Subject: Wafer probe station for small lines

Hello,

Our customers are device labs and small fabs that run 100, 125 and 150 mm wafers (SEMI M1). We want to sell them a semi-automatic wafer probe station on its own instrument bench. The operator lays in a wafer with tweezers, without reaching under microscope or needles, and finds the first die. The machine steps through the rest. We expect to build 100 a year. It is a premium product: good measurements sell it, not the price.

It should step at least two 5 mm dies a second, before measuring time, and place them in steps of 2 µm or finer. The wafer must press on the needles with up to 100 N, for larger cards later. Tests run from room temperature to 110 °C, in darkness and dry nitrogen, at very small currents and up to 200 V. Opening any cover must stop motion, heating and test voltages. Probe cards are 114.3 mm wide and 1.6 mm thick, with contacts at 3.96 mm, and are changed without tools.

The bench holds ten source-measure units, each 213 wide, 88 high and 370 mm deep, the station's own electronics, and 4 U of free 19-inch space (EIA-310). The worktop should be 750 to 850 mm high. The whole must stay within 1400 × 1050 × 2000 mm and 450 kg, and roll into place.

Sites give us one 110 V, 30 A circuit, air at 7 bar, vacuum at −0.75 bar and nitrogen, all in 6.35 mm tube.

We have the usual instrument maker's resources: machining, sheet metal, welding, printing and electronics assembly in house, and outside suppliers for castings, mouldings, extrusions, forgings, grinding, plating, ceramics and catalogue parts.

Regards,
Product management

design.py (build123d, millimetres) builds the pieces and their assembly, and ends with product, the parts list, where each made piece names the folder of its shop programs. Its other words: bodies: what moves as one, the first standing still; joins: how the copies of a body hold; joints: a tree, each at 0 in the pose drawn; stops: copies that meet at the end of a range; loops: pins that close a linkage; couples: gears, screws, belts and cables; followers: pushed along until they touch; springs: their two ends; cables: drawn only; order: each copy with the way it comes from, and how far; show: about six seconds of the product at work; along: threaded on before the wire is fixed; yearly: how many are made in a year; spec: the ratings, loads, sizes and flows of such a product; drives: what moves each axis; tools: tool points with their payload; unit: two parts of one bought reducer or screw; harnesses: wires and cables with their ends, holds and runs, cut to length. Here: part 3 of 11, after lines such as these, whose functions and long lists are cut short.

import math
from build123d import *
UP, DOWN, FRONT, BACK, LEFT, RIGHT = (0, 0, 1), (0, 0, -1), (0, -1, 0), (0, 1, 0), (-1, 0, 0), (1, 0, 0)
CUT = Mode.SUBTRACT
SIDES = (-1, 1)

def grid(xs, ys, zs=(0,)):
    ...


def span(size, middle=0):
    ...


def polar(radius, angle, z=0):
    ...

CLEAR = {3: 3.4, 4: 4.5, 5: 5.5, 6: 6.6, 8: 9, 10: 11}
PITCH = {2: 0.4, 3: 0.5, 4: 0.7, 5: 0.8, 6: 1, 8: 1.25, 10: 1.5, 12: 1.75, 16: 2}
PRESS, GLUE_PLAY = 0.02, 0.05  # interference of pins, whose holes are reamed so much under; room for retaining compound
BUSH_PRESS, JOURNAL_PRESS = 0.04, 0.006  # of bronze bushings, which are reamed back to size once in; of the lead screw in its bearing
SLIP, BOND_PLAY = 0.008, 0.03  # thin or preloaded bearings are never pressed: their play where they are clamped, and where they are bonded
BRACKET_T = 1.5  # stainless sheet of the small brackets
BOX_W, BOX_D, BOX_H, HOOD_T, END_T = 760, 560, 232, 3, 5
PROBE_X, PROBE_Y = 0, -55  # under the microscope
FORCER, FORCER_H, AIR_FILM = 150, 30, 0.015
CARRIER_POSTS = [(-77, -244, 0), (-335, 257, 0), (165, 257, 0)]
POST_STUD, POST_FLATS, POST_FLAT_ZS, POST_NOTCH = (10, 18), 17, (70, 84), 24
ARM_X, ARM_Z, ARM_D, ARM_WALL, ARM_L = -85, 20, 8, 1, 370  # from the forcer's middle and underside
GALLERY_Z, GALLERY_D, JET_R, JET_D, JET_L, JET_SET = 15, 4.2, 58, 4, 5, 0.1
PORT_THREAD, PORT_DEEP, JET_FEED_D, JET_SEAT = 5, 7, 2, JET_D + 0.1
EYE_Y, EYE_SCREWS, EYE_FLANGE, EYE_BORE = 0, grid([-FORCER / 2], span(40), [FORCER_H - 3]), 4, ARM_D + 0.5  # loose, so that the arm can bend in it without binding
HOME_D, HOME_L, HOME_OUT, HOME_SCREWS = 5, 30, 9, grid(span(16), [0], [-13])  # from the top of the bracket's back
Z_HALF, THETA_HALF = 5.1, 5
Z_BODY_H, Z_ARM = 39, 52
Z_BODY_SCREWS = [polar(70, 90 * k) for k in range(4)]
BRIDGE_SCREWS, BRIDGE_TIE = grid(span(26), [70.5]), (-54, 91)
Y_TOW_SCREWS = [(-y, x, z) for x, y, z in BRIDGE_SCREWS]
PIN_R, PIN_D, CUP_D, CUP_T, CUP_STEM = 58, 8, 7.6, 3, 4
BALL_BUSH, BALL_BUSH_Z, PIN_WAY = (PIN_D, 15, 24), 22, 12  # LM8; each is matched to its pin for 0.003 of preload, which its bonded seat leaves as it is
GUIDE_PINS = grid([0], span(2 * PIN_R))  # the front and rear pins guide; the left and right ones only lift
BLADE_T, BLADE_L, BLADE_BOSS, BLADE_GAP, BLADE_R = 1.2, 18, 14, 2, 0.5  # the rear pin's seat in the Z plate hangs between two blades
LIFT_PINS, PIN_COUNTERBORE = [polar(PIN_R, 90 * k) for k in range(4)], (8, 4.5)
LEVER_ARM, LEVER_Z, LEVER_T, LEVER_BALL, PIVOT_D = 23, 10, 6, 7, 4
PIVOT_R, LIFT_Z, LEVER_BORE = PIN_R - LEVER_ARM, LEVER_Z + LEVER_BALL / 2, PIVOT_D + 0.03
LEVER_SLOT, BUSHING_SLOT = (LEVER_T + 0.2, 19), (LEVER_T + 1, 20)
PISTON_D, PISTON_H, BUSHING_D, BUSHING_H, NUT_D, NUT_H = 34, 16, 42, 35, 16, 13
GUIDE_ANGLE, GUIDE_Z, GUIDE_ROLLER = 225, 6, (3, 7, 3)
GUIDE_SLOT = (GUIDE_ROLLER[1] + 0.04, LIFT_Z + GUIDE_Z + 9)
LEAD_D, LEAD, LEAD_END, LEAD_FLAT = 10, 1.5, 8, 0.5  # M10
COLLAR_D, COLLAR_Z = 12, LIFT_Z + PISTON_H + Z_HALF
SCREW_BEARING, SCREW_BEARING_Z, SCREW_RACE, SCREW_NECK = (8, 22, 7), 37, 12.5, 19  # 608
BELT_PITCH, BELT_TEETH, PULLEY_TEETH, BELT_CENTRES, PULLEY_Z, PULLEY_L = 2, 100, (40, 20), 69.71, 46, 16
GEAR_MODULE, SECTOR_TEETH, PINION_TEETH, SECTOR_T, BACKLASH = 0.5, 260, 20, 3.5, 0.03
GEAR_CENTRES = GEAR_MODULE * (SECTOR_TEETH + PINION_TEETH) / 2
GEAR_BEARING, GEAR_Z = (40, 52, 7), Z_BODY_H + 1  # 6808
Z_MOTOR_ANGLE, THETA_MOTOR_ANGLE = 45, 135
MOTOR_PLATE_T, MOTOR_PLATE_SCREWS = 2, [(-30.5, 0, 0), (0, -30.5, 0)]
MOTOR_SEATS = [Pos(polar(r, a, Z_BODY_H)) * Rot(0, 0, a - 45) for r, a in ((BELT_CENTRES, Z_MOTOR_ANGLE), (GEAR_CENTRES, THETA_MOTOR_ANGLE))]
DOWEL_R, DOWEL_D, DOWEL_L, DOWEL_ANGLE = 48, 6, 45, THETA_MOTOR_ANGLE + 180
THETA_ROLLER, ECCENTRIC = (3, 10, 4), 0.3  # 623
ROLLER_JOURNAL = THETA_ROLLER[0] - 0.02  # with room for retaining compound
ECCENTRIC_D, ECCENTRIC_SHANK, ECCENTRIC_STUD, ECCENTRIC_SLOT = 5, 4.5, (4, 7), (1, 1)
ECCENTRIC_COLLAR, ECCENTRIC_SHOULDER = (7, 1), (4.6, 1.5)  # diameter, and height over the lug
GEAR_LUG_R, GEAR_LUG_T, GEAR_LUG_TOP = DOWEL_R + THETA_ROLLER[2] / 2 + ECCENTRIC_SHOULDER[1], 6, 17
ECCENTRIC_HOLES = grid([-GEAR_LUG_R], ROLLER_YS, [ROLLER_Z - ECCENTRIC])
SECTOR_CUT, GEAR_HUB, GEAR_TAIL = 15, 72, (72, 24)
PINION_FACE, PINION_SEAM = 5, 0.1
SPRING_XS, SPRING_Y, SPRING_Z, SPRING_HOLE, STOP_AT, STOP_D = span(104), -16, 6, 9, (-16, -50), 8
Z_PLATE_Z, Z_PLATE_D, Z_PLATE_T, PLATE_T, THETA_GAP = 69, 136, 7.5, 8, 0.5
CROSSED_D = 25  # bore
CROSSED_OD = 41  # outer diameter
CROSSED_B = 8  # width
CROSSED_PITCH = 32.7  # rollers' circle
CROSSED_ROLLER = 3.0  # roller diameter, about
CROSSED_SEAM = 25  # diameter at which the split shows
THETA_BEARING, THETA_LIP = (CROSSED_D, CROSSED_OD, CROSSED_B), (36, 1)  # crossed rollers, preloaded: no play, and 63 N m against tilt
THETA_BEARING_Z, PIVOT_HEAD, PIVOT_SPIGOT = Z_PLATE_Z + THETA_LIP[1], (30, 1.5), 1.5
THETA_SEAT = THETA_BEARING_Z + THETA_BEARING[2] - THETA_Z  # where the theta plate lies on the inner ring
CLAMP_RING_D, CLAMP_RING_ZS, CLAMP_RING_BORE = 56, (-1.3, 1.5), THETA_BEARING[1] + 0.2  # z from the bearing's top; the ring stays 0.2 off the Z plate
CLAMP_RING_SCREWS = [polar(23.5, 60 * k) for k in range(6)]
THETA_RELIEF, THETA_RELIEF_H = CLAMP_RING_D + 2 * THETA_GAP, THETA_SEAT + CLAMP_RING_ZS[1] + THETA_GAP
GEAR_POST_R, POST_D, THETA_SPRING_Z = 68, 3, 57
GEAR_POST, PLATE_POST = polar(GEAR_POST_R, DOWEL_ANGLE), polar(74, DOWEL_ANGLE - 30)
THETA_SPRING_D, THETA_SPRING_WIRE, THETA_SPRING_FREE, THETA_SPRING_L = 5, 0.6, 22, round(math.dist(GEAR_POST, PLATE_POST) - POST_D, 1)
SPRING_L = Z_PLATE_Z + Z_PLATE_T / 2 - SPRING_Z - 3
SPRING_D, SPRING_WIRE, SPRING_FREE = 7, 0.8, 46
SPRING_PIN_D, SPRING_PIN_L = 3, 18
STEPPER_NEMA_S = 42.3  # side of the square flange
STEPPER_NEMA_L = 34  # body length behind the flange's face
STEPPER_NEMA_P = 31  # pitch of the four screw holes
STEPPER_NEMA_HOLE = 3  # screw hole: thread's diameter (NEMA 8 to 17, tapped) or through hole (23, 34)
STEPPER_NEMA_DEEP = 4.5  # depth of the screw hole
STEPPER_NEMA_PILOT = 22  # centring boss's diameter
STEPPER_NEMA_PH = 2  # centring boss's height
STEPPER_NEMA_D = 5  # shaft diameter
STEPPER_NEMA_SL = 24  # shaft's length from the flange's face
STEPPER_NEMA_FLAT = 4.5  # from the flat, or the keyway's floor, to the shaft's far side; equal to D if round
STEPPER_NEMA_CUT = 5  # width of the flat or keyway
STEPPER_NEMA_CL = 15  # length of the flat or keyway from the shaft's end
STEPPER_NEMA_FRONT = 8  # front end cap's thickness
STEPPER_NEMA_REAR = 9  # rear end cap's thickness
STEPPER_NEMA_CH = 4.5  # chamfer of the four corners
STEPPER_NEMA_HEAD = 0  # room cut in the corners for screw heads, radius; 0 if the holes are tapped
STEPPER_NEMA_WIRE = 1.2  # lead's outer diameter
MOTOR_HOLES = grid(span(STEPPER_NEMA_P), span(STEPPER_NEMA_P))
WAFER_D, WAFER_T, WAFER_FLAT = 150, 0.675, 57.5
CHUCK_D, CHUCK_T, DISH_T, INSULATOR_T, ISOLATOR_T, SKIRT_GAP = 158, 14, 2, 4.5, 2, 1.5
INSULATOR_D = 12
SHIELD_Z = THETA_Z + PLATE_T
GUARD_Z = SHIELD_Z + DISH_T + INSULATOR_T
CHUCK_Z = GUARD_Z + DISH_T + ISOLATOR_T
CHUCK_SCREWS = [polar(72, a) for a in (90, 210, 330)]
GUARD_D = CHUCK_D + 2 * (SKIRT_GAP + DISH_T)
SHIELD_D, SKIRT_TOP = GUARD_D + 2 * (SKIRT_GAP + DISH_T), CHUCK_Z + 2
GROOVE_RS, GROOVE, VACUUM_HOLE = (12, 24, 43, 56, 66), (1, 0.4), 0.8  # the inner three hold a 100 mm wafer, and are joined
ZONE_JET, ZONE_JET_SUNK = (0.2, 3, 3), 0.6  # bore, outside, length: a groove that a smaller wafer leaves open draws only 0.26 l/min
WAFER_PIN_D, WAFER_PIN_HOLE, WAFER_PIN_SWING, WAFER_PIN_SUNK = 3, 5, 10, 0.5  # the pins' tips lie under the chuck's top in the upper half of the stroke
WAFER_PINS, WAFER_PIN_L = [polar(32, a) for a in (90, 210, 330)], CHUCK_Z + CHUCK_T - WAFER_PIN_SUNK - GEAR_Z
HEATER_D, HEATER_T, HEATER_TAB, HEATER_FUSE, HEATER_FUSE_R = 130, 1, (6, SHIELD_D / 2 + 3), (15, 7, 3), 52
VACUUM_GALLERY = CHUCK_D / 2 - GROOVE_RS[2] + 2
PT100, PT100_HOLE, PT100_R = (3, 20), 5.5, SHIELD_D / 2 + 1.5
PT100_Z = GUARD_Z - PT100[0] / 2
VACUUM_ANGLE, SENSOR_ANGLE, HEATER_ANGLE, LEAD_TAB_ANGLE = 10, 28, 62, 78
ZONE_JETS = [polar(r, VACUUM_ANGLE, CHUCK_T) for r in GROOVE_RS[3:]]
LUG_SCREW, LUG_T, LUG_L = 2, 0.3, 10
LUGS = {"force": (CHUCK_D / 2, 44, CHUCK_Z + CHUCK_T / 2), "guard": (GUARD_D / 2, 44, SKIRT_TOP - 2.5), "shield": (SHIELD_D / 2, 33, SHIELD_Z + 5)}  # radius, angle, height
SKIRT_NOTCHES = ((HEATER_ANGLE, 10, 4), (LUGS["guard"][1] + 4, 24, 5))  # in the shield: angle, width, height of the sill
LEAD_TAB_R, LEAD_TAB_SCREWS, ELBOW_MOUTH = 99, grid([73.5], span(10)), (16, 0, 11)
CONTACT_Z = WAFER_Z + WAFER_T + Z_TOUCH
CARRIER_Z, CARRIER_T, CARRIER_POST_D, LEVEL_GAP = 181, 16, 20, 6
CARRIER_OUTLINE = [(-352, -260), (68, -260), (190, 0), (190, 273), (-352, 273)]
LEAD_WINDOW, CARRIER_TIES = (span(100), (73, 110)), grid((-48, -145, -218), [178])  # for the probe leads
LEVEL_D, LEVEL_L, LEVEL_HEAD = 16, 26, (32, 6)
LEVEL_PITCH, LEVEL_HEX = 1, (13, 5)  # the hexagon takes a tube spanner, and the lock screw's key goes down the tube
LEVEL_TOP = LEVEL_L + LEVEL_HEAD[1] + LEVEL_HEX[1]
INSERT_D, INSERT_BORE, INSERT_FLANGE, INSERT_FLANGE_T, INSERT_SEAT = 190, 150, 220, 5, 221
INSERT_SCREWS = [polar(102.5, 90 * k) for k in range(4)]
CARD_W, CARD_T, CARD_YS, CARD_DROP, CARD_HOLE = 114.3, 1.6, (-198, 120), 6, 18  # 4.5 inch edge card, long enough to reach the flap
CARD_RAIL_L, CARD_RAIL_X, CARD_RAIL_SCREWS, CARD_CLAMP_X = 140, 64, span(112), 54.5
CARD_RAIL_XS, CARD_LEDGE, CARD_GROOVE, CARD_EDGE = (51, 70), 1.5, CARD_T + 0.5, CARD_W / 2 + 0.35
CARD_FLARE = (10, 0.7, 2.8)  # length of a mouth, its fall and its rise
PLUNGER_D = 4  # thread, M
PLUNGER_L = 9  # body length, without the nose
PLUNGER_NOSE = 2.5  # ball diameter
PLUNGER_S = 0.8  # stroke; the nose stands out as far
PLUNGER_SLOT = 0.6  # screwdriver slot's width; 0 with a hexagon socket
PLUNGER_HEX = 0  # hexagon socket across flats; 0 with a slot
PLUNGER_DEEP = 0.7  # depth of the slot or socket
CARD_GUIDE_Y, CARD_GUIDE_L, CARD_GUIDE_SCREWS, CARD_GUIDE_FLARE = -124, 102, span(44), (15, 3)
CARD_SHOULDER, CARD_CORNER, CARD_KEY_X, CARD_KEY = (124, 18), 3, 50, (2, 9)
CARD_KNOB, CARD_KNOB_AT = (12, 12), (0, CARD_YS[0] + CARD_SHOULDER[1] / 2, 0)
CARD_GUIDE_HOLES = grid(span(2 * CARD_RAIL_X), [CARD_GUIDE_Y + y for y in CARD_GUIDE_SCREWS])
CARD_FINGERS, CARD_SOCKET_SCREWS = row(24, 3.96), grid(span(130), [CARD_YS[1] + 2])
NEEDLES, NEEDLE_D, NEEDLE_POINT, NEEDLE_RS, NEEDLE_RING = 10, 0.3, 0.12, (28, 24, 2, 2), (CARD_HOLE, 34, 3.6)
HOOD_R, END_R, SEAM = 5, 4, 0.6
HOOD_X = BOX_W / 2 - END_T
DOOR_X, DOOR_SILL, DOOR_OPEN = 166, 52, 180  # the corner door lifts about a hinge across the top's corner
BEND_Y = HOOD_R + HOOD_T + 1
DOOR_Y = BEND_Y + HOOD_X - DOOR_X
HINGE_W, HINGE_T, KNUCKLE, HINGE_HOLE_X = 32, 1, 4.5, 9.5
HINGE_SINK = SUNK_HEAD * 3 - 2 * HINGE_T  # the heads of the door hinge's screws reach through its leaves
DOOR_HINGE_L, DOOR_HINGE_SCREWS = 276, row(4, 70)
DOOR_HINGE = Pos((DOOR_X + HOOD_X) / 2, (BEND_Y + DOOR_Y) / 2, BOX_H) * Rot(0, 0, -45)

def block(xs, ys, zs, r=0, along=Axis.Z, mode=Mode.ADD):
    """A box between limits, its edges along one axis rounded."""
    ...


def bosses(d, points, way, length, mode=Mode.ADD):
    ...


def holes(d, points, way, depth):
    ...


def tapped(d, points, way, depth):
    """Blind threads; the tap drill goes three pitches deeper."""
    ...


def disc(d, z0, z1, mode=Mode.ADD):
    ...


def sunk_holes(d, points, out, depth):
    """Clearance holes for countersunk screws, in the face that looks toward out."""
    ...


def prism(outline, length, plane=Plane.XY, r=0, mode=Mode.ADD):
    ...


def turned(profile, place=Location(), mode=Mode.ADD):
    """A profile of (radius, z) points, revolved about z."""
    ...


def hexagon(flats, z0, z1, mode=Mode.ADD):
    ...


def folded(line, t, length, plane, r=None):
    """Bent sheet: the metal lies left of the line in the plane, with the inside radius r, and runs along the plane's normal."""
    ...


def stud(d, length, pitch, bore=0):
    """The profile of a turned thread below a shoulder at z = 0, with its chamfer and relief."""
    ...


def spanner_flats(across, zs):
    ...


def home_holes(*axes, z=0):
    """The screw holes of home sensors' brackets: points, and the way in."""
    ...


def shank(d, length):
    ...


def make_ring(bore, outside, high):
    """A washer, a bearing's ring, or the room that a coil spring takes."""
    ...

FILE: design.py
def make_tow_eye():
    """Draws the umbilical's arm along in X, and slides on it in Y; x = 0 lies on the forcer's side."""
    x = ARM_X + FORCER / 2
    with BuildPart() as eye:
        block((x - 7, 0), span(26), (ARM_Z - 7, FORCER_H + 1))
        block((-EYE_FLANGE, 0), span(50), (ARM_Z - 7, FORCER_H + 1))
        fillet(eye.edges().filter_by(Axis.Z).filter_by_position(Axis.X, -EYE_FLANGE, -EYE_FLANGE).filter_by_position(Axis.Y, -13, 13), 3.5)
        holes(EYE_BORE, [(x, -20, ARM_Z - AIR_FILM)], BACK, 40)
        with Locations((FORCER / 2, 0)):
            holes(CLEAR[3], EYE_SCREWS, LEFT, EYE_FLANGE)
    return eye.part


def make_sensor_bracket():
    """Its back lies on y = 0 and its top on z = 0"""
    with BuildPart() as bracket:
        folded([(HOME_OUT + 6, 0), (0, 0), (0, -18)], BRACKET_T, 24, Plane.YZ.offset(-12))
        holes(HOME_D + 0.3, [(0, HOME_OUT, 0)], DOWN, BRACKET_T)
        holes(CLEAR[3], HOME_SCREWS, BACK, BRACKET_T)
    return bracket.part


def make_home_sensor():
    """It senses along z, from z = 0."""
    with BuildPart() as sensor:
        disc(HOME_D, -HOME_L, 0)
        chamfer(sensor.edges().filter_by(GeomType.CIRCLE), 0.3)
    return sensor.part


# Z and theta stage


def make_z_body():
    arm = Z_ARM / 2
    with BuildPart() as body:
        with BuildSketch() as cross:
            Rectangle(FORCER, Z_ARM)
            Rectangle(Z_ARM, FORCER)
            fillet(cross.vertices(), 6.5)
        extrude(amount=Z_BODY_H)
        disc(GEAR_BEARING[0] + 3, 0, GEAR_Z)
        disc(GEAR_BEARING[0] - BOND_PLAY, 0, GEAR_Z + GEAR_BEARING[2])
        disc(BUSHING_D, 0, BUSHING_H, CUT)
        disc(SCREW_BEARING[1] - PRESS / 2, 0, SCREW_BEARING_Z + SCREW_BEARING[2], CUT)
        disc(SCREW_NECK, 0, 2 * Z_BODY_H, CUT)
        with PolarLocations(0, 4):
            block((0, PIN_R), span(LEVER_SLOT[0]), (0, LEVER_SLOT[1]), mode=CUT)
            holes(PIVOT_D - PRESS, [(PIVOT_R, arm, LEVER_Z)], FRONT, Z_ARM)  # through, so that the pin can be driven out
        holes(PIN_WAY, LIFT_PINS, UP, Z_BODY_H)
        with Locations((0, 0, BALL_BUSH_Z)):
            holes(BALL_BUSH[1] + BOND_PLAY, GUIDE_PINS, UP, Z_BODY_H)
        holes(CLEAR[4], Z_BODY_SCREWS, UP, Z_BODY_H)
        with Locations(*MOTOR_SEATS):
            tapped(4, MOTOR_PLATE_SCREWS, DOWN, 10)
        with Locations((0, 0, Z_BODY_H)):
            tapped(3, BRIDGE_SCREWS + Y_TOW_SCREWS, DOWN, 6.5)
        for points, way in home_holes("z", "theta"):
            tapped(3, points, way, 6)
        holes(SPRING_HOLE, grid(SPRING_XS, [SPRING_Y]), UP, Z_BODY_H)
        holes(SPRING_PIN_D - PRESS, grid(SPRING_XS, [-arm], [SPRING_Z]), BACK, arm)
        with Locations(STOP_AT):
            disc(STOP_D + 1, 0, Z_BODY_H, CUT)
            disc(STOP_D + 5, 0, 2 * Z_HALF + 4, CUT)
    return body.part


def make_main_bushing():
    """Guides the piston; slotted for the four levers and for the roller that keeps the piston from turning."""
    with BuildPart() as bushing:
        disc(BUSHING_D + BUSH_PRESS, 0, BUSHING_H)
        disc(PISTON_D, 0, BUSHING_H, CUT)
        chamfer(bushing.edges().group_by(Axis.Z)[-1], 0.5)
        with PolarLocations(0, 4):
            block((0, BUSHING_D), span(BUSHING_SLOT[0]), (0, BUSHING_SLOT[1]), mode=CUT)
        with PolarLocations(0, 1, GUIDE_ANGLE):
            block((0, BUSHING_D), span(GUIDE_SLOT[0]), (0, GUIDE_SLOT[1]), mode=CUT)
    return bushing.part


def make_piston():
    with BuildPart() as piston:
        disc(PISTON_D - 0.04, 0, PISTON_H)
        chamfer(piston.edges().filter_by(GeomType.CIRCLE), 0.5)
        disc(NUT_D, PISTON_H - NUT_H, PISTON_H, CUT)
        disc(LEAD_D + 5, Z_HALF - LIFT_Z, 0)  # meets the forcer at the end of the stroke
        disc(LEAD_D + 1, -LIFT_Z, PISTON_H, CUT)
        holes(GUIDE_ROLLER[0] - PRESS, [(0, 0, GUIDE_Z)], polar(1, GUIDE_ANGLE), PISTON_D)
    return piston.part


def make_lead_nut():
    with BuildPart() as nut:
        disc(NUT_D + BUSH_PRESS, 0, NUT_H)
        chamfer(nut.edges().filter_by(GeomType.CIRCLE), 0.5)
        disc(LEAD_D, 0, NUT_H, CUT)
    return nut.part


def make_lead_screw():
    journal, seat, top = SCREW_BEARING[0] / 2, (SCREW_BEARING[0] + JOURNAL_PRESS) / 2, PULLEY_Z + PULLEY_L
    thread_end = [(r, z + COLLAR_Z) for r, z in stud(LEAD_D, COLLAR_Z - LEAD_END, LEAD)]
    collar = [(COLLAR_D / 2, COLLAR_Z), (COLLAR_D / 2, SCREW_BEARING_Z)]
    with BuildPart() as screw:
        turned([*thread_end, *collar, (seat, SCREW_BEARING_Z), (seat, SCREW_BEARING_Z + SCREW_BEARING[2]), (journal, PULLEY_Z), (journal, top - 0.5), (journal - 0.5, top), (0, top)])
        block(span(LEAD_D), (-LEAD_D, LEAD_FLAT - journal), (PULLEY_Z, top), mode=CUT)  # flat for the pulley's set screw
    return screw.part


def make_pulley_spacer():
    return make_ring(SCREW_BEARING[0] + 0.1, 12, PULLEY_Z - SCREW_BEARING_Z - SCREW_BEARING[2])

def make_lift_lever():
    with BuildPart() as lever:
        with BuildSketch(Plane.XZ) as side:
            Polygon((-LEVER_ARM, -1.6), (0, -4.5), (LEVER_ARM, -1.6), (LEVER_ARM, 1.6), (0, 4.5), (-LEVER_ARM, 1.6), align=None)
            with GridLocations(2 * LEVER_ARM, 0, 2, 1):
                Circle(LEVER_BALL / 2)
            fillet([v for v in side.vertices() if abs(v.Y) > 1], 2.5)
            Circle(LEVER_BORE / 2, mode=CUT)
        extrude(amount=LEVER_T / 2, both=True)
    return lever.part


def make_ball_bush():
    """Drawn to the circle inside its balls. Its retaining compound sets with the pins in place, so that it stands in line with them."""
    bore, outside, length = BALL_BUSH
    with BuildPart() as bush:
        disc(outside, 0, length)
        disc(bore, 0, length, CUT)
        chamfer(bush.edges().filter_by(GeomType.CIRCLE), 0.4)
    return bush.part


def make_lift_pin():
    length = Z_PLATE_Z - LIFT_Z - CUP_T
    with BuildPart() as pin:
        disc(PIN_D, 0, length)
        chamfer(pin.edges().filter_by(GeomType.CIRCLE), 0.4)
        turned([(0, 0), (CUP_STEM / 2, 0), (CUP_STEM / 2, 7), (0, 7.7)], mode=CUT)  # the cup's seat ends in the drill's point
        tapped(4, [(0, 0, length)], DOWN, 10)
    return pin.part


def make_lift_cup():
    stem = (CUP_STEM - GLUE_PLAY) / 2
    with BuildPart() as cup:
        turned([(0, 0), (CUP_D / 2, 0), (CUP_D / 2, CUP_T), (stem, CUP_T), (stem, CUP_T + 4.5), (stem - 0.3, CUP_T + 5), (0, CUP_T + 5)])
    return cup.part


def make_stop_rod():
    """Its head meets the forcer at the bottom of the stroke, and the Z body at the top."""
    length = Z_PLATE_Z - Z_HALF
    with BuildPart() as rod:
        disc(STOP_D, 0, length)
        disc(STOP_D + 4, 0, 4)
        tapped(4, [(0, 0, length)], DOWN, 10)
    return rod.part


def make_z_spring():
    return make_ring(SPRING_D - 2 * SPRING_WIRE, SPRING_D, SPRING_L)  # the room of its coils; the hooks round the two dowels are left off


def blade_windows():
    """The outlines of the two cuts that leave the rear guide pin's seat between its blades."""
    boss, end = BLADE_BOSS / 2, BLADE_BOSS / 2 + BLADE_L
    windows = []
    for s, reach in zip(SIDES, (boss + BLADE_GAP, BLADE_BOSS)):
        half = [(boss, boss), (boss, BLADE_T / 2), (end, BLADE_T / 2), (end, reach)]
        windows.append([(s * x, PIN_R + s * y) for x, y in half + [(-x, y) for x, y in half[::-1]]])
    return windows


def make_z_plate():
    """The front guide pin locates it, and the rear one keeps it from turning. At 60 C the two stand 0.03 further apart than their bushes do at 30: the blades give way by that, with 27 N."""
    with BuildPart() as plate:
        disc(Z_PLATE_D, 0, Z_PLATE_T)
        sunk_holes(4, [(*STOP_AT, Z_PLATE_T)], UP, Z_PLATE_T)
        with Locations((0, 0, Z_PLATE_T)), Locations(*LIFT_PINS):  # each pin is held while its screw is tightened, the front one last, once it has found its bush
            CounterBoreHole(CLEAR[4] / 2, PIN_COUNTERBORE[0] / 2, PIN_COUNTERBORE[1])
        disc(THETA_LIP[0], 0, Z_PLATE_T, CUT)
        disc(THETA_BEARING[1] + SLIP, THETA_LIP[1], Z_PLATE_T, CUT)
        holes(3, CLAMP_RING_SCREWS, UP, Z_PLATE_T)
        for window in blade_windows():
            prism(window, Z_PLATE_T, r=BLADE_R, mode=CUT)
        holes(WAFER_PIN_SWING, WAFER_PINS, UP, Z_PLATE_T)
        holes(SPRING_HOLE, grid(SPRING_XS, [SPRING_Y]), UP, Z_PLATE_T)
        for s in SIDES:
            holes(SPRING_PIN_D - PRESS, [(s * (SPRING_XS[1] - SPRING_PIN_L / 2 - 1), SPRING_Y, Z_PLATE_T / 2)], (s, 0, 0), 30)
        with BuildSketch():
            with BuildLine(mode=Mode.PRIVATE) as arc:
                CenterArc((0, 0), DOWEL_R, DOWEL_ANGLE - THETA_HALF, 2 * THETA_HALF)
            SlotArc(arc.wire(), DOWEL_D + 1)
        extrude(amount=Z_PLATE_T, mode=CUT)
    return plate.part


def make_clamp_ring():
    """Holds the crossed roller bearing's outer ring down on the Z plate's lip."""
    (low, top), lip, bore, r = CLAMP_RING_ZS, THETA_LIP[0] / 2, CLAMP_RING_BORE / 2, CLAMP_RING_D / 2
    with BuildPart() as ring:
        turned([(lip, 0), (bore, 0), (bore, low), (r, low), (r, top), (lip, top)])
        with Locations((0, 0, top)):
            sunk_holes(3, CLAMP_RING_SCREWS, UP, top - low)
    return ring.part


def make_theta_plate():
    """It lies on the bearing's inner ring, and turns clear of the Z plate."""
    with BuildPart() as plate:
        disc(CHUCK_D, 0, PLATE_T)
        disc(THETA_RELIEF, 0, THETA_RELIEF_H, CUT)
        disc(PIVOT_HEAD[0], THETA_SEAT, PLATE_T)
        disc(THETA_BEARING[0] + PRESS, 0, THETA_SEAT + PIVOT_SPIGOT + 0.5, CUT)
        sunk_holes(5, [(0, 0, PLATE_T)], UP, PLATE_T)
        holes(WAFER_PIN_HOLE, WAFER_PINS, UP, PLATE_T)
        holes(DOWEL_D - PRESS, [polar(DOWEL_R, DOWEL_ANGLE)], UP, PLATE_T)
        holes(POST_D, [PLATE_POST], UP, PLATE_T)
        with Locations(Rot(0, 0, LEAD_TAB_ANGLE)):
            holes(3, LEAD_TAB_SCREWS, UP, PLATE_T)
        holes(CLEAR[4], CHUCK_SCREWS, UP, PLATE_T)
    return plate.part


def make_theta_pivot():
    """Its screw draws the bearing's split inner ring up against the theta plate."""
    journal, (head, thick), top = (THETA_BEARING[0] - SLIP) / 2, PIVOT_HEAD, THETA_BEARING[2] + PIVOT_SPIGOT
    with BuildPart() as pivot:
        turned([(0, -thick), (head / 2, -thick), (head / 2, 0), (journal, 0), (journal, top - 0.4), (journal - 0.4, top), (0, top)])
        disc(5, -thick, top, CUT)
    return pivot.part


def make_crossed_outer_ring():
    p, h, c = CROSSED_PITCH / 2, CROSSED_ROLLER * 0.707, CROSSED_B / 2
    with BuildPart() as ring:
        with BuildSketch(Plane.XZ):
            with BuildLine():  # the V is the rollers' track
                Polyline((p + 0.25, 0), (CROSSED_OD / 2, 0), (CROSSED_OD / 2, CROSSED_B), (p + 0.25, CROSSED_B), (p + 0.25, c + h), (p + 0.25 + h, c), (p + 0.25, c - h), close=True)
            make_face()
        revolve(axis=Axis.Z)
        chamfer(ring.edges().filter_by(GeomType.CIRCLE).group_by(SortBy.RADIUS)[-1], CROSSED_B * 0.05)
        with BuildSketch(Plane.XZ):  # the seam, if this is the split ring
            with Locations((CROSSED_SEAM / 2, c)):
                Rectangle(0.8, CROSSED_B * 0.04)
        revolve(axis=Axis.Z, mode=Mode.SUBTRACT)
    return ring.part


def make_crossed_inner_ring():
    p, h, c = CROSSED_PITCH / 2, CROSSED_ROLLER * 0.707, CROSSED_B / 2
    with BuildPart() as ring:
        with BuildSketch(Plane.XZ):
            with BuildLine():  # the row of crossed rollers is drawn as one ridge on this ring
                Polyline((CROSSED_D / 2, 0), (p - 0.25, 0), (p - 0.25, c - h), (p, c - h), (p + h, c), (p, c + h), (p - 0.25, c + h), (p - 0.25, CROSSED_B), (CROSSED_D / 2, CROSSED_B), close=True)
            make_face()
        revolve(axis=Axis.Z)
        chamfer(ring.edges().filter_by(GeomType.CIRCLE).group_by(SortBy.RADIUS)[0], CROSSED_B * 0.05)
        with BuildSketch(Plane.XZ):  # the seam, if this is the split ring
            with Locations((CROSSED_SEAM / 2, c)):
                Rectangle(0.8, CROSSED_B * 0.04)
        revolve(axis=Axis.Z, mode=Mode.SUBTRACT)
    return ring.part


def make_spring_post(foot, stud_length):
    """It stands or hangs at the height foot, and its head keeps the spring's hook on."""
    r, neck = POST_D / 2, abs(THETA_SPRING_Z - foot) + THETA_SPRING_D / 2 + 0.5
    with BuildPart() as post:
        turned([*shank(POST_D, stud_length), (r, neck), (r + 0.8, neck), (r + 0.8, neck + 1), (0, neck + 1)])
        hexagon(5.5, 0, 2)
    return post.part


def make_theta_spring():
    """Between theta gear and theta plate: it keeps the dowel on one roller with 10 N at every angle, whatever the wear, and puts no torque on the motor."""
    return make_ring(THETA_SPRING_D - 2 * THETA_SPRING_WIRE, THETA_SPRING_D, THETA_SPRING_L)  # the room of its coils; the hooks round the two posts are left off


def make_wafer_pin():
    """Three lift pins stand in the theta gear, which turns with the chuck but doesn't rise: the chuck sinks, and leaves the wafer on them for the tweezers."""
    with BuildPart() as pin:
        disc(WAFER_PIN_D, 0, WAFER_PIN_L)
    return pin.part


def gear_teeth(teeth, numbers):
    """The outline of involute teeth (20 degrees); tooth 0 points along x."""
    pitch = GEAR_MODULE * teeth / 2
    base = pitch * math.cos(math.radians(20))
    unrolled = lambda r: math.tan(a := math.acos(min(base / r, 1))) - a
    radii = [pitch + GEAR_MODULE * k for k in (-1.25, -0.6, -0.3, 0, 0.35, 0.7, 1)]
    flank = [(r, math.degrees((math.pi * GEAR_MODULE - BACKLASH) / (4 * pitch) + unrolled(pitch) - unrolled(r))) for r in radii]
    return [polar(r, 360 * n / teeth + s * a) for n in numbers for s in SIDES for r, a in flank[::-s]]


def theta_gear_outline():
    """Sector, hub and tail, before the teeth are cut. One edge of the tail lies over the home sensor at theta 0."""
    tip, half = GEAR_MODULE * (SECTOR_TEETH / 2 + 1), 180 * SECTOR_CUT / SECTOR_TEETH
    with BuildSketch(mode=Mode.PRIVATE) as outline:
        with BuildLine():
            Polyline(polar(tip, half), polar(tip - 3, half), (0, 18), (0, -18), polar(tip - 3, -half), polar(tip, -half))
            CenterArc((0, 0), tip, -half, 2 * half)
        make_face()
        Rectangle(*GEAR_TAIL, align=(Align.MAX, Align.CENTER))
        Circle(GEAR_HUB / 2)
        fillet([v for v in outline.vertices() if abs(v.X) < GEAR_HUB / 2], 3.5)
        fillet(outline.vertices().group_by(Axis.X)[0], 1.5)
    return outline.sketch


def make_theta_gear():
    """A sector on a thin bearing; a lug on its tail carries the two rollers that flank the theta plate's dowel."""
    high, last = GEAR_BEARING[2], SECTOR_CUT // 2 + 1
    with BuildPart() as gear:
        extrude(Pos(0, 0, high) * theta_gear_outline(), SECTOR_T, DOWN)
        prism([(2 * GEAR_CENTRES, -20), *gear_teeth(SECTOR_TEETH, range(-last, last + 1)), (2 * GEAR_CENTRES, 20)][::-1], high, mode=CUT)
        disc(GEAR_HUB, 0, high)
        disc(GEAR_BEARING[1] + BOND_PLAY, 0, high, CUT)
        holes(DOWEL_D + 1, [(-DOWEL_R, 0, 0)], UP, high)
        block((-GEAR_LUG_R - GEAR_LUG_T, -GEAR_LUG_R), span(GEAR_TAIL[1]), (high, GEAR_LUG_TOP))
        holes(ECCENTRIC_D, ECCENTRIC_HOLES, LEFT, GEAR_LUG_T)
        holes(POST_D, [(-GEAR_POST_R, 0, 0)], UP, high)
        with Locations(Rot(0, 0, -THETA_MOTOR_ANGLE)):
            holes(WAFER_PIN_D + 2 * GLUE_PLAY, WAFER_PINS, UP, high)
    return gear.part


def make_eccentric_pin():
    """Its slot and its lock nut look outward under the Z plate: with the dowel in place, it is turned until the roller just touches."""
    (d, length), (collar, thick), (wide, deep), r = ECCENTRIC_STUD, ECCENTRIC_COLLAR, ECCENTRIC_SLOT, ECCENTRIC_D / 2 - 0.015
    end = -ECCENTRIC_SHANK - length
    with BuildPart() as pin:
        turned([*[(x, z - ECCENTRIC_SHANK) for x, z in stud(d, length, PITCH[d])], (r, -ECCENTRIC_SHANK), (r, 0), (collar / 2, 0), (collar / 2, thick), (0, thick)])
        with Locations((ECCENTRIC, 0)):
            disc(ECCENTRIC_SHOULDER[0], thick, ECCENTRIC_SHOULDER[1])
            disc(ROLLER_JOURNAL, thick, ECCENTRIC_SHOULDER[1] + THETA_ROLLER[2])
        chamfer(pin.edges().group_by(Axis.Z)[-1], 0.2)
        block(span(2 * d), span(wide), (end, end + deep), mode=CUT)
    return pin.part


def make_theta_pinion():
    """Split: a spring in the hub turns one half against the other, so that both flanks bear up to 0.26 N m at the chuck; bearings and leads drag with 0.1."""
    half, turn = (PINION_FACE - PINION_SEAM) / 2, math.degrees(BACKLASH / (GEAR_MODULE * PINION_TEETH))
    with BuildPart() as pinion:
        for s, z in zip(SIDES, (0, PINION_FACE - half)):
            prism(gear_teeth(PINION_TEETH, range(PINION_TEETH)), half, Plane.XY.rotated((0, 0, s * turn)).offset(z))
        disc(7, 0, PINION_FACE)
        disc(14, PINION_FACE, 12)
        disc(5, 0, 12, CUT)
        holes(3, [(0, 0, 8.5)], BACK, 8)
    return pinion.part


def make_pulley(teeth, bore, hub, screw):
    """Its set screw comes from +y."""
    r = teeth * BELT_PITCH / (2 * math.pi) - 0.254
    with BuildPart() as pulley:
        disc(2 * r, 8, PULLEY_L - 1)
        holes(1.2, [polar(r - 0.15, 360 * k / teeth, 8) for k in range(teeth)], UP, 7)
        disc(hub, 0, 7)
        bosses(2 * r + 3.5, grid([0], [0], (7, PULLEY_L - 1)), UP, 1)
        disc(bore, 0, PULLEY_L, CUT)
        holes(screw, [(0, 0, 3.5)], BACK, hub)
    return pulley.part


def make_z_belt():
    radii = [n * BELT_PITCH / (2 * math.pi) for n in PULLEY_TEETH]
    lean = math.degrees(math.acos((radii[0] - radii[1]) / BELT_CENTRES))
    with BuildPart() as belt:
        with BuildSketch():  # the back and cords; the teeth lie in the pulleys' grooves
            for offset, mode in ((0.376, Mode.ADD), (-0.254, CUT)):
                (ax, ay, _), (bx, by, _) = (polar(r + offset, lean) for r in radii)
                with BuildLine():
                    Line((ax, -ay), (BELT_CENTRES + bx, -by))
                    ThreePointArc((BELT_CENTRES + bx, -by), (BELT_CENTRES + radii[1] + offset, 0), (BELT_CENTRES + bx, by))
                    Line((BELT_CENTRES + bx, by), (ax, ay))
                    ThreePointArc((ax, ay), (-radii[0] - offset, 0), (ax, -ay))
                make_face(mode=mode)
        extrude(amount=3, both=True)
    return belt.part


def make_motor_plate():
    """Slotted along the diagonal, to tension the belt or set the gears' mesh."""
    with BuildPart() as plate:
        with BuildSketch() as outline:
            Polygon((22, 22), (-22, 22), (-37, 7), (-37, -7), (-22, -22), (-7, -37), (7, -37), (22, -22), align=None)
            Circle(11.1, mode=CUT)
            with Locations(*MOTOR_PLATE_SCREWS):
                SlotCenterToCenter(2, CLEAR[4], 45, mode=CUT)
        extrude(amount=MOTOR_PLATE_T)
        holes(CLEAR[3], MOTOR_HOLES, UP, MOTOR_PLATE_T)
    return plate.part


def stepper_nema_helper(top, tall):
    """A length of the body behind the flange, with room for the screw heads."""
    with BuildPart() as block:
        with Locations((0, 0, top - tall / 2)):
            Box(STEPPER_NEMA_S, STEPPER_NEMA_S, tall)
        chamfer(block.edges().filter_by(Axis.Z), STEPPER_NEMA_CH)
        if STEPPER_NEMA_HEAD:
            for a in (45, 135, 225, 315):
                with Locations(Location((0, 0, 0), (0, 0, a)) * Location((STEPPER_NEMA_P * 0.7071, 0, top - tall / 2))):
                    Cylinder(STEPPER_NEMA_HEAD, tall, mode=Mode.SUBTRACT)
                    Box(STEPPER_NEMA_S, 2 * STEPPER_NEMA_HEAD, tall, align=(Align.MIN, Align.CENTER, Align.CENTER), mode=Mode.SUBTRACT)
    return block.part


def make_stepper_nema_caps():
    with BuildPart() as caps:
        with Locations((0, 0, -STEPPER_NEMA_FRONT / 2)):
            Box(STEPPER_NEMA_S, STEPPER_NEMA_S, STEPPER_NEMA_FRONT)
        chamfer(caps.edges().filter_by(Axis.Z), STEPPER_NEMA_CH)
        with Locations((0, 0, STEPPER_NEMA_PH / 2)):
            Cylinder(STEPPER_NEMA_PILOT / 2, STEPPER_NEMA_PH)
        with Locations((0, 0, STEPPER_NEMA_PH)):
            Hole(STEPPER_NEMA_D / 2 + 0.1, STEPPER_NEMA_PH + STEPPER_NEMA_FRONT - 1)
            CounterBoreHole(STEPPER_NEMA_D / 2 + 0.1, STEPPER_NEMA_D * 0.9, 0.6, STEPPER_NEMA_PH + 1)  # shallow recess in front of the bearing
        with Locations(*[(x, y, 0) for x in (-STEPPER_NEMA_P / 2, STEPPER_NEMA_P / 2) for y in (-STEPPER_NEMA_P / 2, STEPPER_NEMA_P / 2)]):
            Hole(STEPPER_NEMA_HOLE / 2, STEPPER_NEMA_DEEP)
        add(stepper_nema_helper(STEPPER_NEMA_REAR - STEPPER_NEMA_L, STEPPER_NEMA_REAR))
        with Locations((0, -STEPPER_NEMA_S / 2, STEPPER_NEMA_REAR * 0.6 - STEPPER_NEMA_L)):
            Box(4 * STEPPER_NEMA_WIRE + 1.5, 4, STEPPER_NEMA_WIRE + 1.5, mode=Mode.SUBTRACT)  # where the leads come out
        if not STEPPER_NEMA_HEAD:
            with Locations(*[(x, y, -STEPPER_NEMA_L + 0.6) for x in (-STEPPER_NEMA_P / 2, STEPPER_NEMA_P / 2) for y in (-STEPPER_NEMA_P / 2, STEPPER_NEMA_P / 2)]):
                Cylinder((STEPPER_NEMA_S - STEPPER_NEMA_P) / 4, 1.2, mode=Mode.SUBTRACT)  # the case screws' heads lie in these
    return caps.part


def make_stepper_nema_stator():
    return stepper_nema_helper(-STEPPER_NEMA_FRONT, STEPPER_NEMA_L - STEPPER_NEMA_FRONT - STEPPER_NEMA_REAR)


def make_stepper_nema_shaft():
    low = 1.2 - STEPPER_NEMA_FRONT
    with BuildPart() as shaft:
        with Locations((0, 0, (STEPPER_NEMA_SL + low) / 2)):
            Cylinder(STEPPER_NEMA_D / 2, STEPPER_NEMA_SL - low)
        chamfer(shaft.edges().group_by(Axis.Z)[-1], 0.06 * STEPPER_NEMA_D)
        if STEPPER_NEMA_FLAT < STEPPER_NEMA_D:
            with Locations((0, STEPPER_NEMA_FLAT - STEPPER_NEMA_D / 2, STEPPER_NEMA_SL - STEPPER_NEMA_CL / 2)):
                Box(STEPPER_NEMA_CUT, STEPPER_NEMA_D, STEPPER_NEMA_CL, align=(Align.CENTER, Align.MIN, Align.CENTER), mode=Mode.SUBTRACT)
    return shaft.part


def make_stepper_nema_leads():
    with BuildPart() as leads:  # the first 12 mm of about 300
        with Locations(*[Location((k * STEPPER_NEMA_WIRE * 1.05, -STEPPER_NEMA_S / 2 - 5, STEPPER_NEMA_REAR * 0.6 - STEPPER_NEMA_L), (90, 0, 0)) for k in (-1.5, -0.5, 0.5, 1.5)]):
            Cylinder(STEPPER_NEMA_WIRE / 2, 14)
    return leads.part


# Chuck


def lug_hole(name, z):
    """Where a lug's screw enters the piece whose underside lies at z, and its way in."""
    r, angle, height = LUGS[name]
    return [polar(r, angle, height - z)], polar(-1, angle)


def dish(outside, z, lug):
    disc(outside, 0, SKIRT_TOP - z)
    disc(outside - 2 * DISH_T, DISH_T, SKIRT_TOP - z, CUT)
    holes(CLEAR[4], CHUCK_SCREWS, UP, DISH_T)
    holes(WAFER_PIN_HOLE, WAFER_PINS, UP, DISH_T)
    holes(LUG_SCREW, *lug_hole(lug, z), DISH_T + 0.5)


def make_chuck_shield():
    """Its skirt is notched for the heater's tab and for the guard's lug."""
    with BuildPart() as shield:
        dish(SHIELD_D, SHIELD_Z, "shield")
        holes(PT100_HOLE, [polar(SHIELD_D / 2, SENSOR_ANGLE, PT100_Z - SHIELD_Z)], polar(-1, SENSOR_ANGLE), DISH_T + 0.5)
        for angle, wide, sill in SKIRT_NOTCHES:
            with PolarLocations(SHIELD_D / 2, 1, angle):
                block(span(4 * DISH_T), span(wide), (sill, SKIRT_TOP), mode=CUT)
    return shield.part


def make_chuck_guard():
    with BuildPart() as guard:
        dish(GUARD_D, GUARD_Z, "guard")
    return guard.part


def make_chuck_insulator():
    """Three of them part guard from shield, with air between, so that the Z plate stays under 60 C below a chuck at 130."""
    return make_ring(CLEAR[4], INSULATOR_D, INSULATOR_T)


def make_chuck_isolator():
    """Parts chuck from guard, and passes the heat."""
    with BuildPart() as isolator:
        disc(CHUCK_D, 0, ISOLATOR_T)
        holes(CLEAR[5], CHUCK_SCREWS, UP, ISOLATOR_T)
        holes(CLEAR[5], WAFER_PINS, UP, ISOLATOR_T)
    return isolator.part


def make_chuck_heater():
    """It comes with a 172 C thermal fuse bonded under it, in series with the foil: a second cut-out, which needs neither sensor nor controller."""
    with BuildPart() as heater:
        with BuildSketch():
            Circle(HEATER_D / 2)
            Rectangle(HEATER_TAB[1], HEATER_TAB[0], HEATER_ANGLE, (Align.MIN, Align.CENTER))
        extrude(amount=HEATER_T)
        holes(WAFER_PIN_HOLE + 2, WAFER_PINS, UP, HEATER_T)
        with PolarLocations(HEATER_FUSE_R, 1, HEATER_ANGLE):
            block(span(HEATER_FUSE[0]), span(HEATER_FUSE[1]), (-HEATER_FUSE[2], 0), 1)
    return heater.part


def make_chuck_sensor():
    """Cemented under the guard, beside the heater: what leaks through it comes from the guard, and not from the chuck."""
    side, length = PT100
    with BuildPart() as sensor:
        block(span(side), span(side), (0, length))
    return sensor.part


def make_chuck():
    """One gallery feeds the three inner grooves and, each through a fine jet of its own, those for 125 and 150 mm wafers."""
    rim, inward, (wide, deep) = polar(CHUCK_D / 2, VACUUM_ANGLE, CHUCK_T / 2), polar(-1, VACUUM_ANGLE), GROOVE
    with BuildPart() as chuck:
        disc(CHUCK_D, 0, CHUCK_T)
        chamfer(chuck.edges().group_by(Axis.Z)[-1], 0.5)
        with BuildSketch(Plane.XY.offset(CHUCK_T)):
            for r in GROOVE_RS[::-1]:
                Circle(r + wide / 2)
                Circle(r - wide / 2, mode=CUT)
            Rectangle(2 * GROOVE_RS[2], wide, VACUUM_ANGLE)
        extrude(amount=-deep, mode=CUT)
        holes(GALLERY_D, [rim], inward, VACUUM_GALLERY)
        holes(PORT_THREAD, [rim], inward, PORT_DEEP)
        holes(VACUUM_HOLE, [polar(GROOVE_RS[2], VACUUM_ANGLE, CHUCK_T)], DOWN, CHUCK_T / 2)
        holes(ZONE_JET[1] - PRESS, ZONE_JETS, DOWN, CHUCK_T / 2)
        holes(WAFER_PIN_HOLE, WAFER_PINS, UP, CHUCK_T)
        tapped(LUG_SCREW, *lug_hole("force", CHUCK_Z), 4)
        tapped(4, CHUCK_SCREWS, UP, 8.5)
    return chuck.part


def make_solder_tag():
    with BuildPart() as tag:
        disc(4.8, 0, LUG_T)
        block((0, LUG_L), span(2.5), (0, LUG_T))
        disc(LUG_SCREW + 0.2, 0, LUG_T, CUT)
    return tag.part


def make_wafer():
    with BuildPart() as wafer:
        disc(WAFER_D, 0, WAFER_T)
        block(span(WAFER_D), (-WAFER_D, -math.sqrt(WAFER_D**2 - WAFER_FLAT**2) / 2), (0, WAFER_T), mode=CUT)
    return wafer.part


# Ring carrier and probe card


def make_carrier_post():
    high, r = CARRIER_Z - LEVEL_GAP, CARRIER_POST_D / 2
    with BuildPart() as post:
        turned([*stud(*POST_STUD, PITCH[POST_STUD[0]]), (r, 0), (r, high - 25), (LEVEL_D / 2, high - 20), (LEVEL_D / 2, high), (0, high)])
        tapped(6, [(0, 0, high)], DOWN, 16)
        spanner_flats(POST_FLATS, POST_FLAT_ZS)
    return post.part


def make_ring_carrier():
    with BuildPart() as carrier:
        prism(CARRIER_OUTLINE, CARRIER_T, r=10)
        with Locations((PROBE_X, PROBE_Y)):
            disc(INSERT_D, 0, CARRIER_T, CUT)
            disc(INSERT_SEAT, CARRIER_T - INSERT_FLANGE_T, CARRIER_T, CUT)
            holes(4, INSERT_SCREWS, UP, CARRIER_T)
            holes(CLEAR[3], CARD_SOCKET_SCREWS + CARD_GUIDE_HOLES, UP, CARRIER_T)
        block(*LEAD_WINDOW, (0, CARRIER_T), 8, mode=CUT)
        tapped(3, [(x, y, CARRIER_T) for x, y, _ in CARRIER_TIES], DOWN, 7)
        holes(LEVEL_D, CARRIER_POSTS, UP, CARRIER_T)
    return carrier.part


def make_levelling_screw():
    """Hollow: the screw through it clamps it to its post, and so locks the setting. Both are turned from above, through a port in the dark box's roof."""
    head, top = LEVEL_HEAD[0] / 2, LEVEL_HEAD[1]
    with BuildPart() as screw:
        turned([*stud(LEVEL_D, LEVEL_L, LEVEL_PITCH), (head, 0), (head, top - 1), (head - 1, top), (0, top)], Pos(0, 0, LEVEL_L))
        hexagon(LEVEL_HEX[0], LEVEL_L + top, LEVEL_TOP)
        disc(CLEAR[6], 0, LEVEL_TOP, CUT)
    return screw.part


def make_insert_ring():
    with BuildPart() as ring:
        disc(INSERT_D - 0.1, 0, CARRIER_T)
        disc(INSERT_FLANGE, CARRIER_T - INSERT_FLANGE_T, CARRIER_T)
        disc(INSERT_BORE, 0, CARRIER_T, CUT)
        holes(CLEAR[4], INSERT_SCREWS, UP, CARRIER_T)
        holes(CLEAR[3], grid(span(2 * CARD_RAIL_X), CARD_RAIL_SCREWS), UP, CARRIER_T)
    return ring.part


def card_groove():
    """The groove's outline in y and z, flared at both ends."""
    (run, fall, rise), end, floor, roof = CARD_FLARE, CARD_RAIL_L / 2, -CARD_DROP, CARD_GROOVE - CARD_DROP
    mouth = [(end - run, floor), (end, floor - fall), (end, roof + rise), (end - run, roof)]
    return mouth + [(-y, z) for y, z in mouth[::-1]]


def make_card_rail():
    """Hangs under the insert ring; the probe card slides into its groove, and a ball plunger presses it onto the ledge."""
    with BuildPart() as rail:
        block(CARD_RAIL_XS, span(CARD_RAIL_L), (-CARD_DROP - CARD_LEDGE, 0))
        prism(card_groove(), CARD_EDGE, Plane.YZ, mode=CUT)
        holes(3, grid([CARD_RAIL_X], CARD_RAIL_SCREWS), DOWN, 2 * CARD_DROP)
        holes(PLUNGER_D, [(CARD_CLAMP_X, 0, 0)], DOWN, CARD_DROP - CARD_GROOVE)
    return rail.part


def make_card_guide():
    """Carries a rail's ledge forward to the flap; with the carrier as its roof, the mouth is 6 high and 121 wide."""
    (run, flare), end = CARD_GUIDE_FLARE, CARD_GUIDE_L / 2
    mouth = [(CARD_EDGE, end - run), (CARD_EDGE + flare, end), (0, end)]
    with BuildPart() as guide:
        block(CARD_RAIL_XS, span(CARD_GUIDE_L), (-CARD_DROP - CARD_LEDGE, 0))
        prism(mouth + [(x, -y) for x, y in mouth[::-1]], CARD_DROP, Plane.XY.offset(-CARD_DROP), mode=CUT)
        holes(3, grid([CARD_RAIL_X], CARD_GUIDE_SCREWS), DOWN, 2 * CARD_DROP)
    return guide.part

def make_plunger_body():
    r = PLUNGER_NOSE / 2
    lip = 0.12 * r
    mouth = math.sqrt(r * r - max(0, r - PLUNGER_S - lip) ** 2) + 0.02
    with BuildPart() as body:
        with Locations((0, 0, -PLUNGER_L / 2)):
            Cylinder(PLUNGER_D / 2, PLUNGER_L)
        chamfer(body.edges().filter_by(GeomType.CIRCLE), 0.08 * PLUNGER_D)
        with Locations((0, 0, -lip / 2)):
            Cylinder(mouth, lip, mode=Mode.SUBTRACT)  # rolled in, keeps the ball
        with Locations((0, 0, -lip - 0.3 * PLUNGER_L)):
            Cylinder(r + 0.05, 0.6 * PLUNGER_L, mode=Mode.SUBTRACT)  # room for the spring
        if PLUNGER_SLOT:
            with Locations((0, 0, PLUNGER_DEEP / 2 - PLUNGER_L)):
                Box(2 * PLUNGER_D, PLUNGER_SLOT, PLUNGER_DEEP, mode=Mode.SUBTRACT)
        else:
            with BuildSketch(Plane.XY.offset(-PLUNGER_L)):
                RegularPolygon(PLUNGER_HEX / 2, 6, major_radius=False)
            extrude(amount=PLUNGER_DEEP, mode=Mode.SUBTRACT)
    return body.part


def make_plunger_ball():
    with BuildPart() as ball:
        with Locations((0, 0, PLUNGER_S - PLUNGER_NOSE / 2)):
            Sphere(PLUNGER_NOSE / 2)
    return ball.part


def make_probe_card():
    """Back to front, its shoulders don't enter the guides; upside down, its slot misses the socket's key."""
    (front, rear), (wide, deep) = CARD_YS, CARD_SHOULDER
    side = [(wide / 2, front), (wide / 2, front + deep), (CARD_W / 2, front + deep), (CARD_W / 2, rear - CARD_CORNER), (CARD_W / 2 - CARD_CORNER, rear)]
    with BuildPart() as card:
        prism(side + [(-x, y) for x, y in side[::-1]], CARD_T, r=1)
        with BuildSketch(), Locations((CARD_KEY_X, rear)):
            SlotOverall(2 * CARD_KEY[1], CARD_KEY[0], 90)
        extrude(amount=CARD_T, mode=CUT)
        disc(CARD_HOLE, 0, CARD_T, CUT)
        holes(3.2, [CARD_KNOB_AT], UP, CARD_T)
    return card.part


def make_card_knob():
    """Hangs under the card's front end, just behind the flap and ahead of the chuck's travel."""
    r, high = CARD_KNOB[0] / 2, CARD_KNOB[1]
    with BuildPart() as knob:
        turned([(0, 0), (4, 0), (4, high - 5), (r, high - 4), (r, high - 0.5), (r - 0.5, high), (0, high)])
        disc(3, 0, 8, CUT)
    return knob.part


def needle_path():
    """A cantilever, soldered under the card at z = 0, with its tip bent down."""
    tip = CONTACT_Z - CARRIER_Z + CARD_DROP
    with BuildLine(Plane.XZ, mode=Mode.PRIVATE) as path:
        FilletPolyline(*zip(NEEDLE_RS, (-NEEDLE_D / 2, -NEEDLE_D / 2, tip + 1.4, tip)), radius=0.6)
    return Wire(path.line.edges())


def make_probe_needle():
    """It presses with 0.04 N at the usual overdrive."""
    path = needle_path()
    with BuildPart() as needle:
        with BuildSketch(Plane(path @ 0, z_dir=path % 0)):
            Circle(NEEDLE_D / 2)
        sweep(path=path)
        chamfer(needle.faces().filter_by(GeomType.PLANE).edges(), NEEDLE_POINT)
    return needle.part


def make_needle_ring():
    with BuildPart() as ring:
        disc(NEEDLE_RING[1], -NEEDLE_RING[2], 0)
        disc(NEEDLE_RING[0], -NEEDLE_RING[2], 0, CUT)
        with PolarLocations(0, NEEDLES):
            add(make_probe_needle(), mode=CUT)
    return ring.part


def make_card_socket():
    """Its two ears are screwed up against the ring carrier."""
    with BuildPart() as socket:
        with Locations((0, CARD_YS[1])):
            block(span(CARD_W + 8), (-8, 7), span(9, CARD_T / 2))
            block(span(CARD_W + 24), (-3, 7), (0, CARD_DROP))
            block(span(CARD_W + 0.2), (-8, 0), span(CARD_T - 2 * PRESS, CARD_T / 2), mode=CUT)  # its contacts grip the card
            block(span(CARD_KEY[0] - 0.4, CARD_KEY_X), (-5, 0), span(9, CARD_T / 2))  # polarising key
        holes(3, CARD_SOCKET_SCREWS, UP, CARD_DROP)
    return socket.part


# Dark box


def hood_section(xs, legs=(0, 0)):
    """Front, top and rear of the box as one bent sheet."""
    folded([(BOX_D, legs[1]), (BOX_D, BOX_H), (0, BOX_H), (0, legs[0])], HOOD_T, xs[1] - xs[0], Plane.YZ.offset(xs[0]), HOOD_R)


def door_corner(gap, mode):
    """The room of the corner door, grown by gap."""
    slant = gap * math.tan(math.radians(22.5))
    corner = [(DOOR_X - gap, -5), (BOX_W, -5), (BOX_W, DOOR_Y + gap), (HOOD_X - slant, DOOR_Y + gap), (DOOR_X - gap, BEND_Y + slant)]
    prism(corner, BOX_H, Plane.XY.offset(DOOR_SILL - gap), mode=mode)


def end_wall(side):
    """Closes one end of the hood; its outer edges are rounded over."""
    with BuildPart(mode=Mode.PRIVATE) as wall:
        block((side * HOOD_X, side * BOX_W / 2), (0, BOX_D), (0, BOX_H))
        fillet(wall.edges().filter_by(Axis.X).group_by(Axis.Z)[-1], HOOD_R + HOOD_T)
        fillet(wall.faces().sort_by(Axis.X)[-(side > 0)].edges().sort_by(Axis.Z)[1:], END_R)
    add(wall.part)


def door_hinge_holes(side):
    with Locations(DOOR_HINGE), Locations(*grid([side * HINGE_HOLE_X], DOOR_HINGE_SCREWS)):
        CounterSinkHole(CLEAR[3] / 2, HINGE_SINK / 2, HOOD_T, 90)
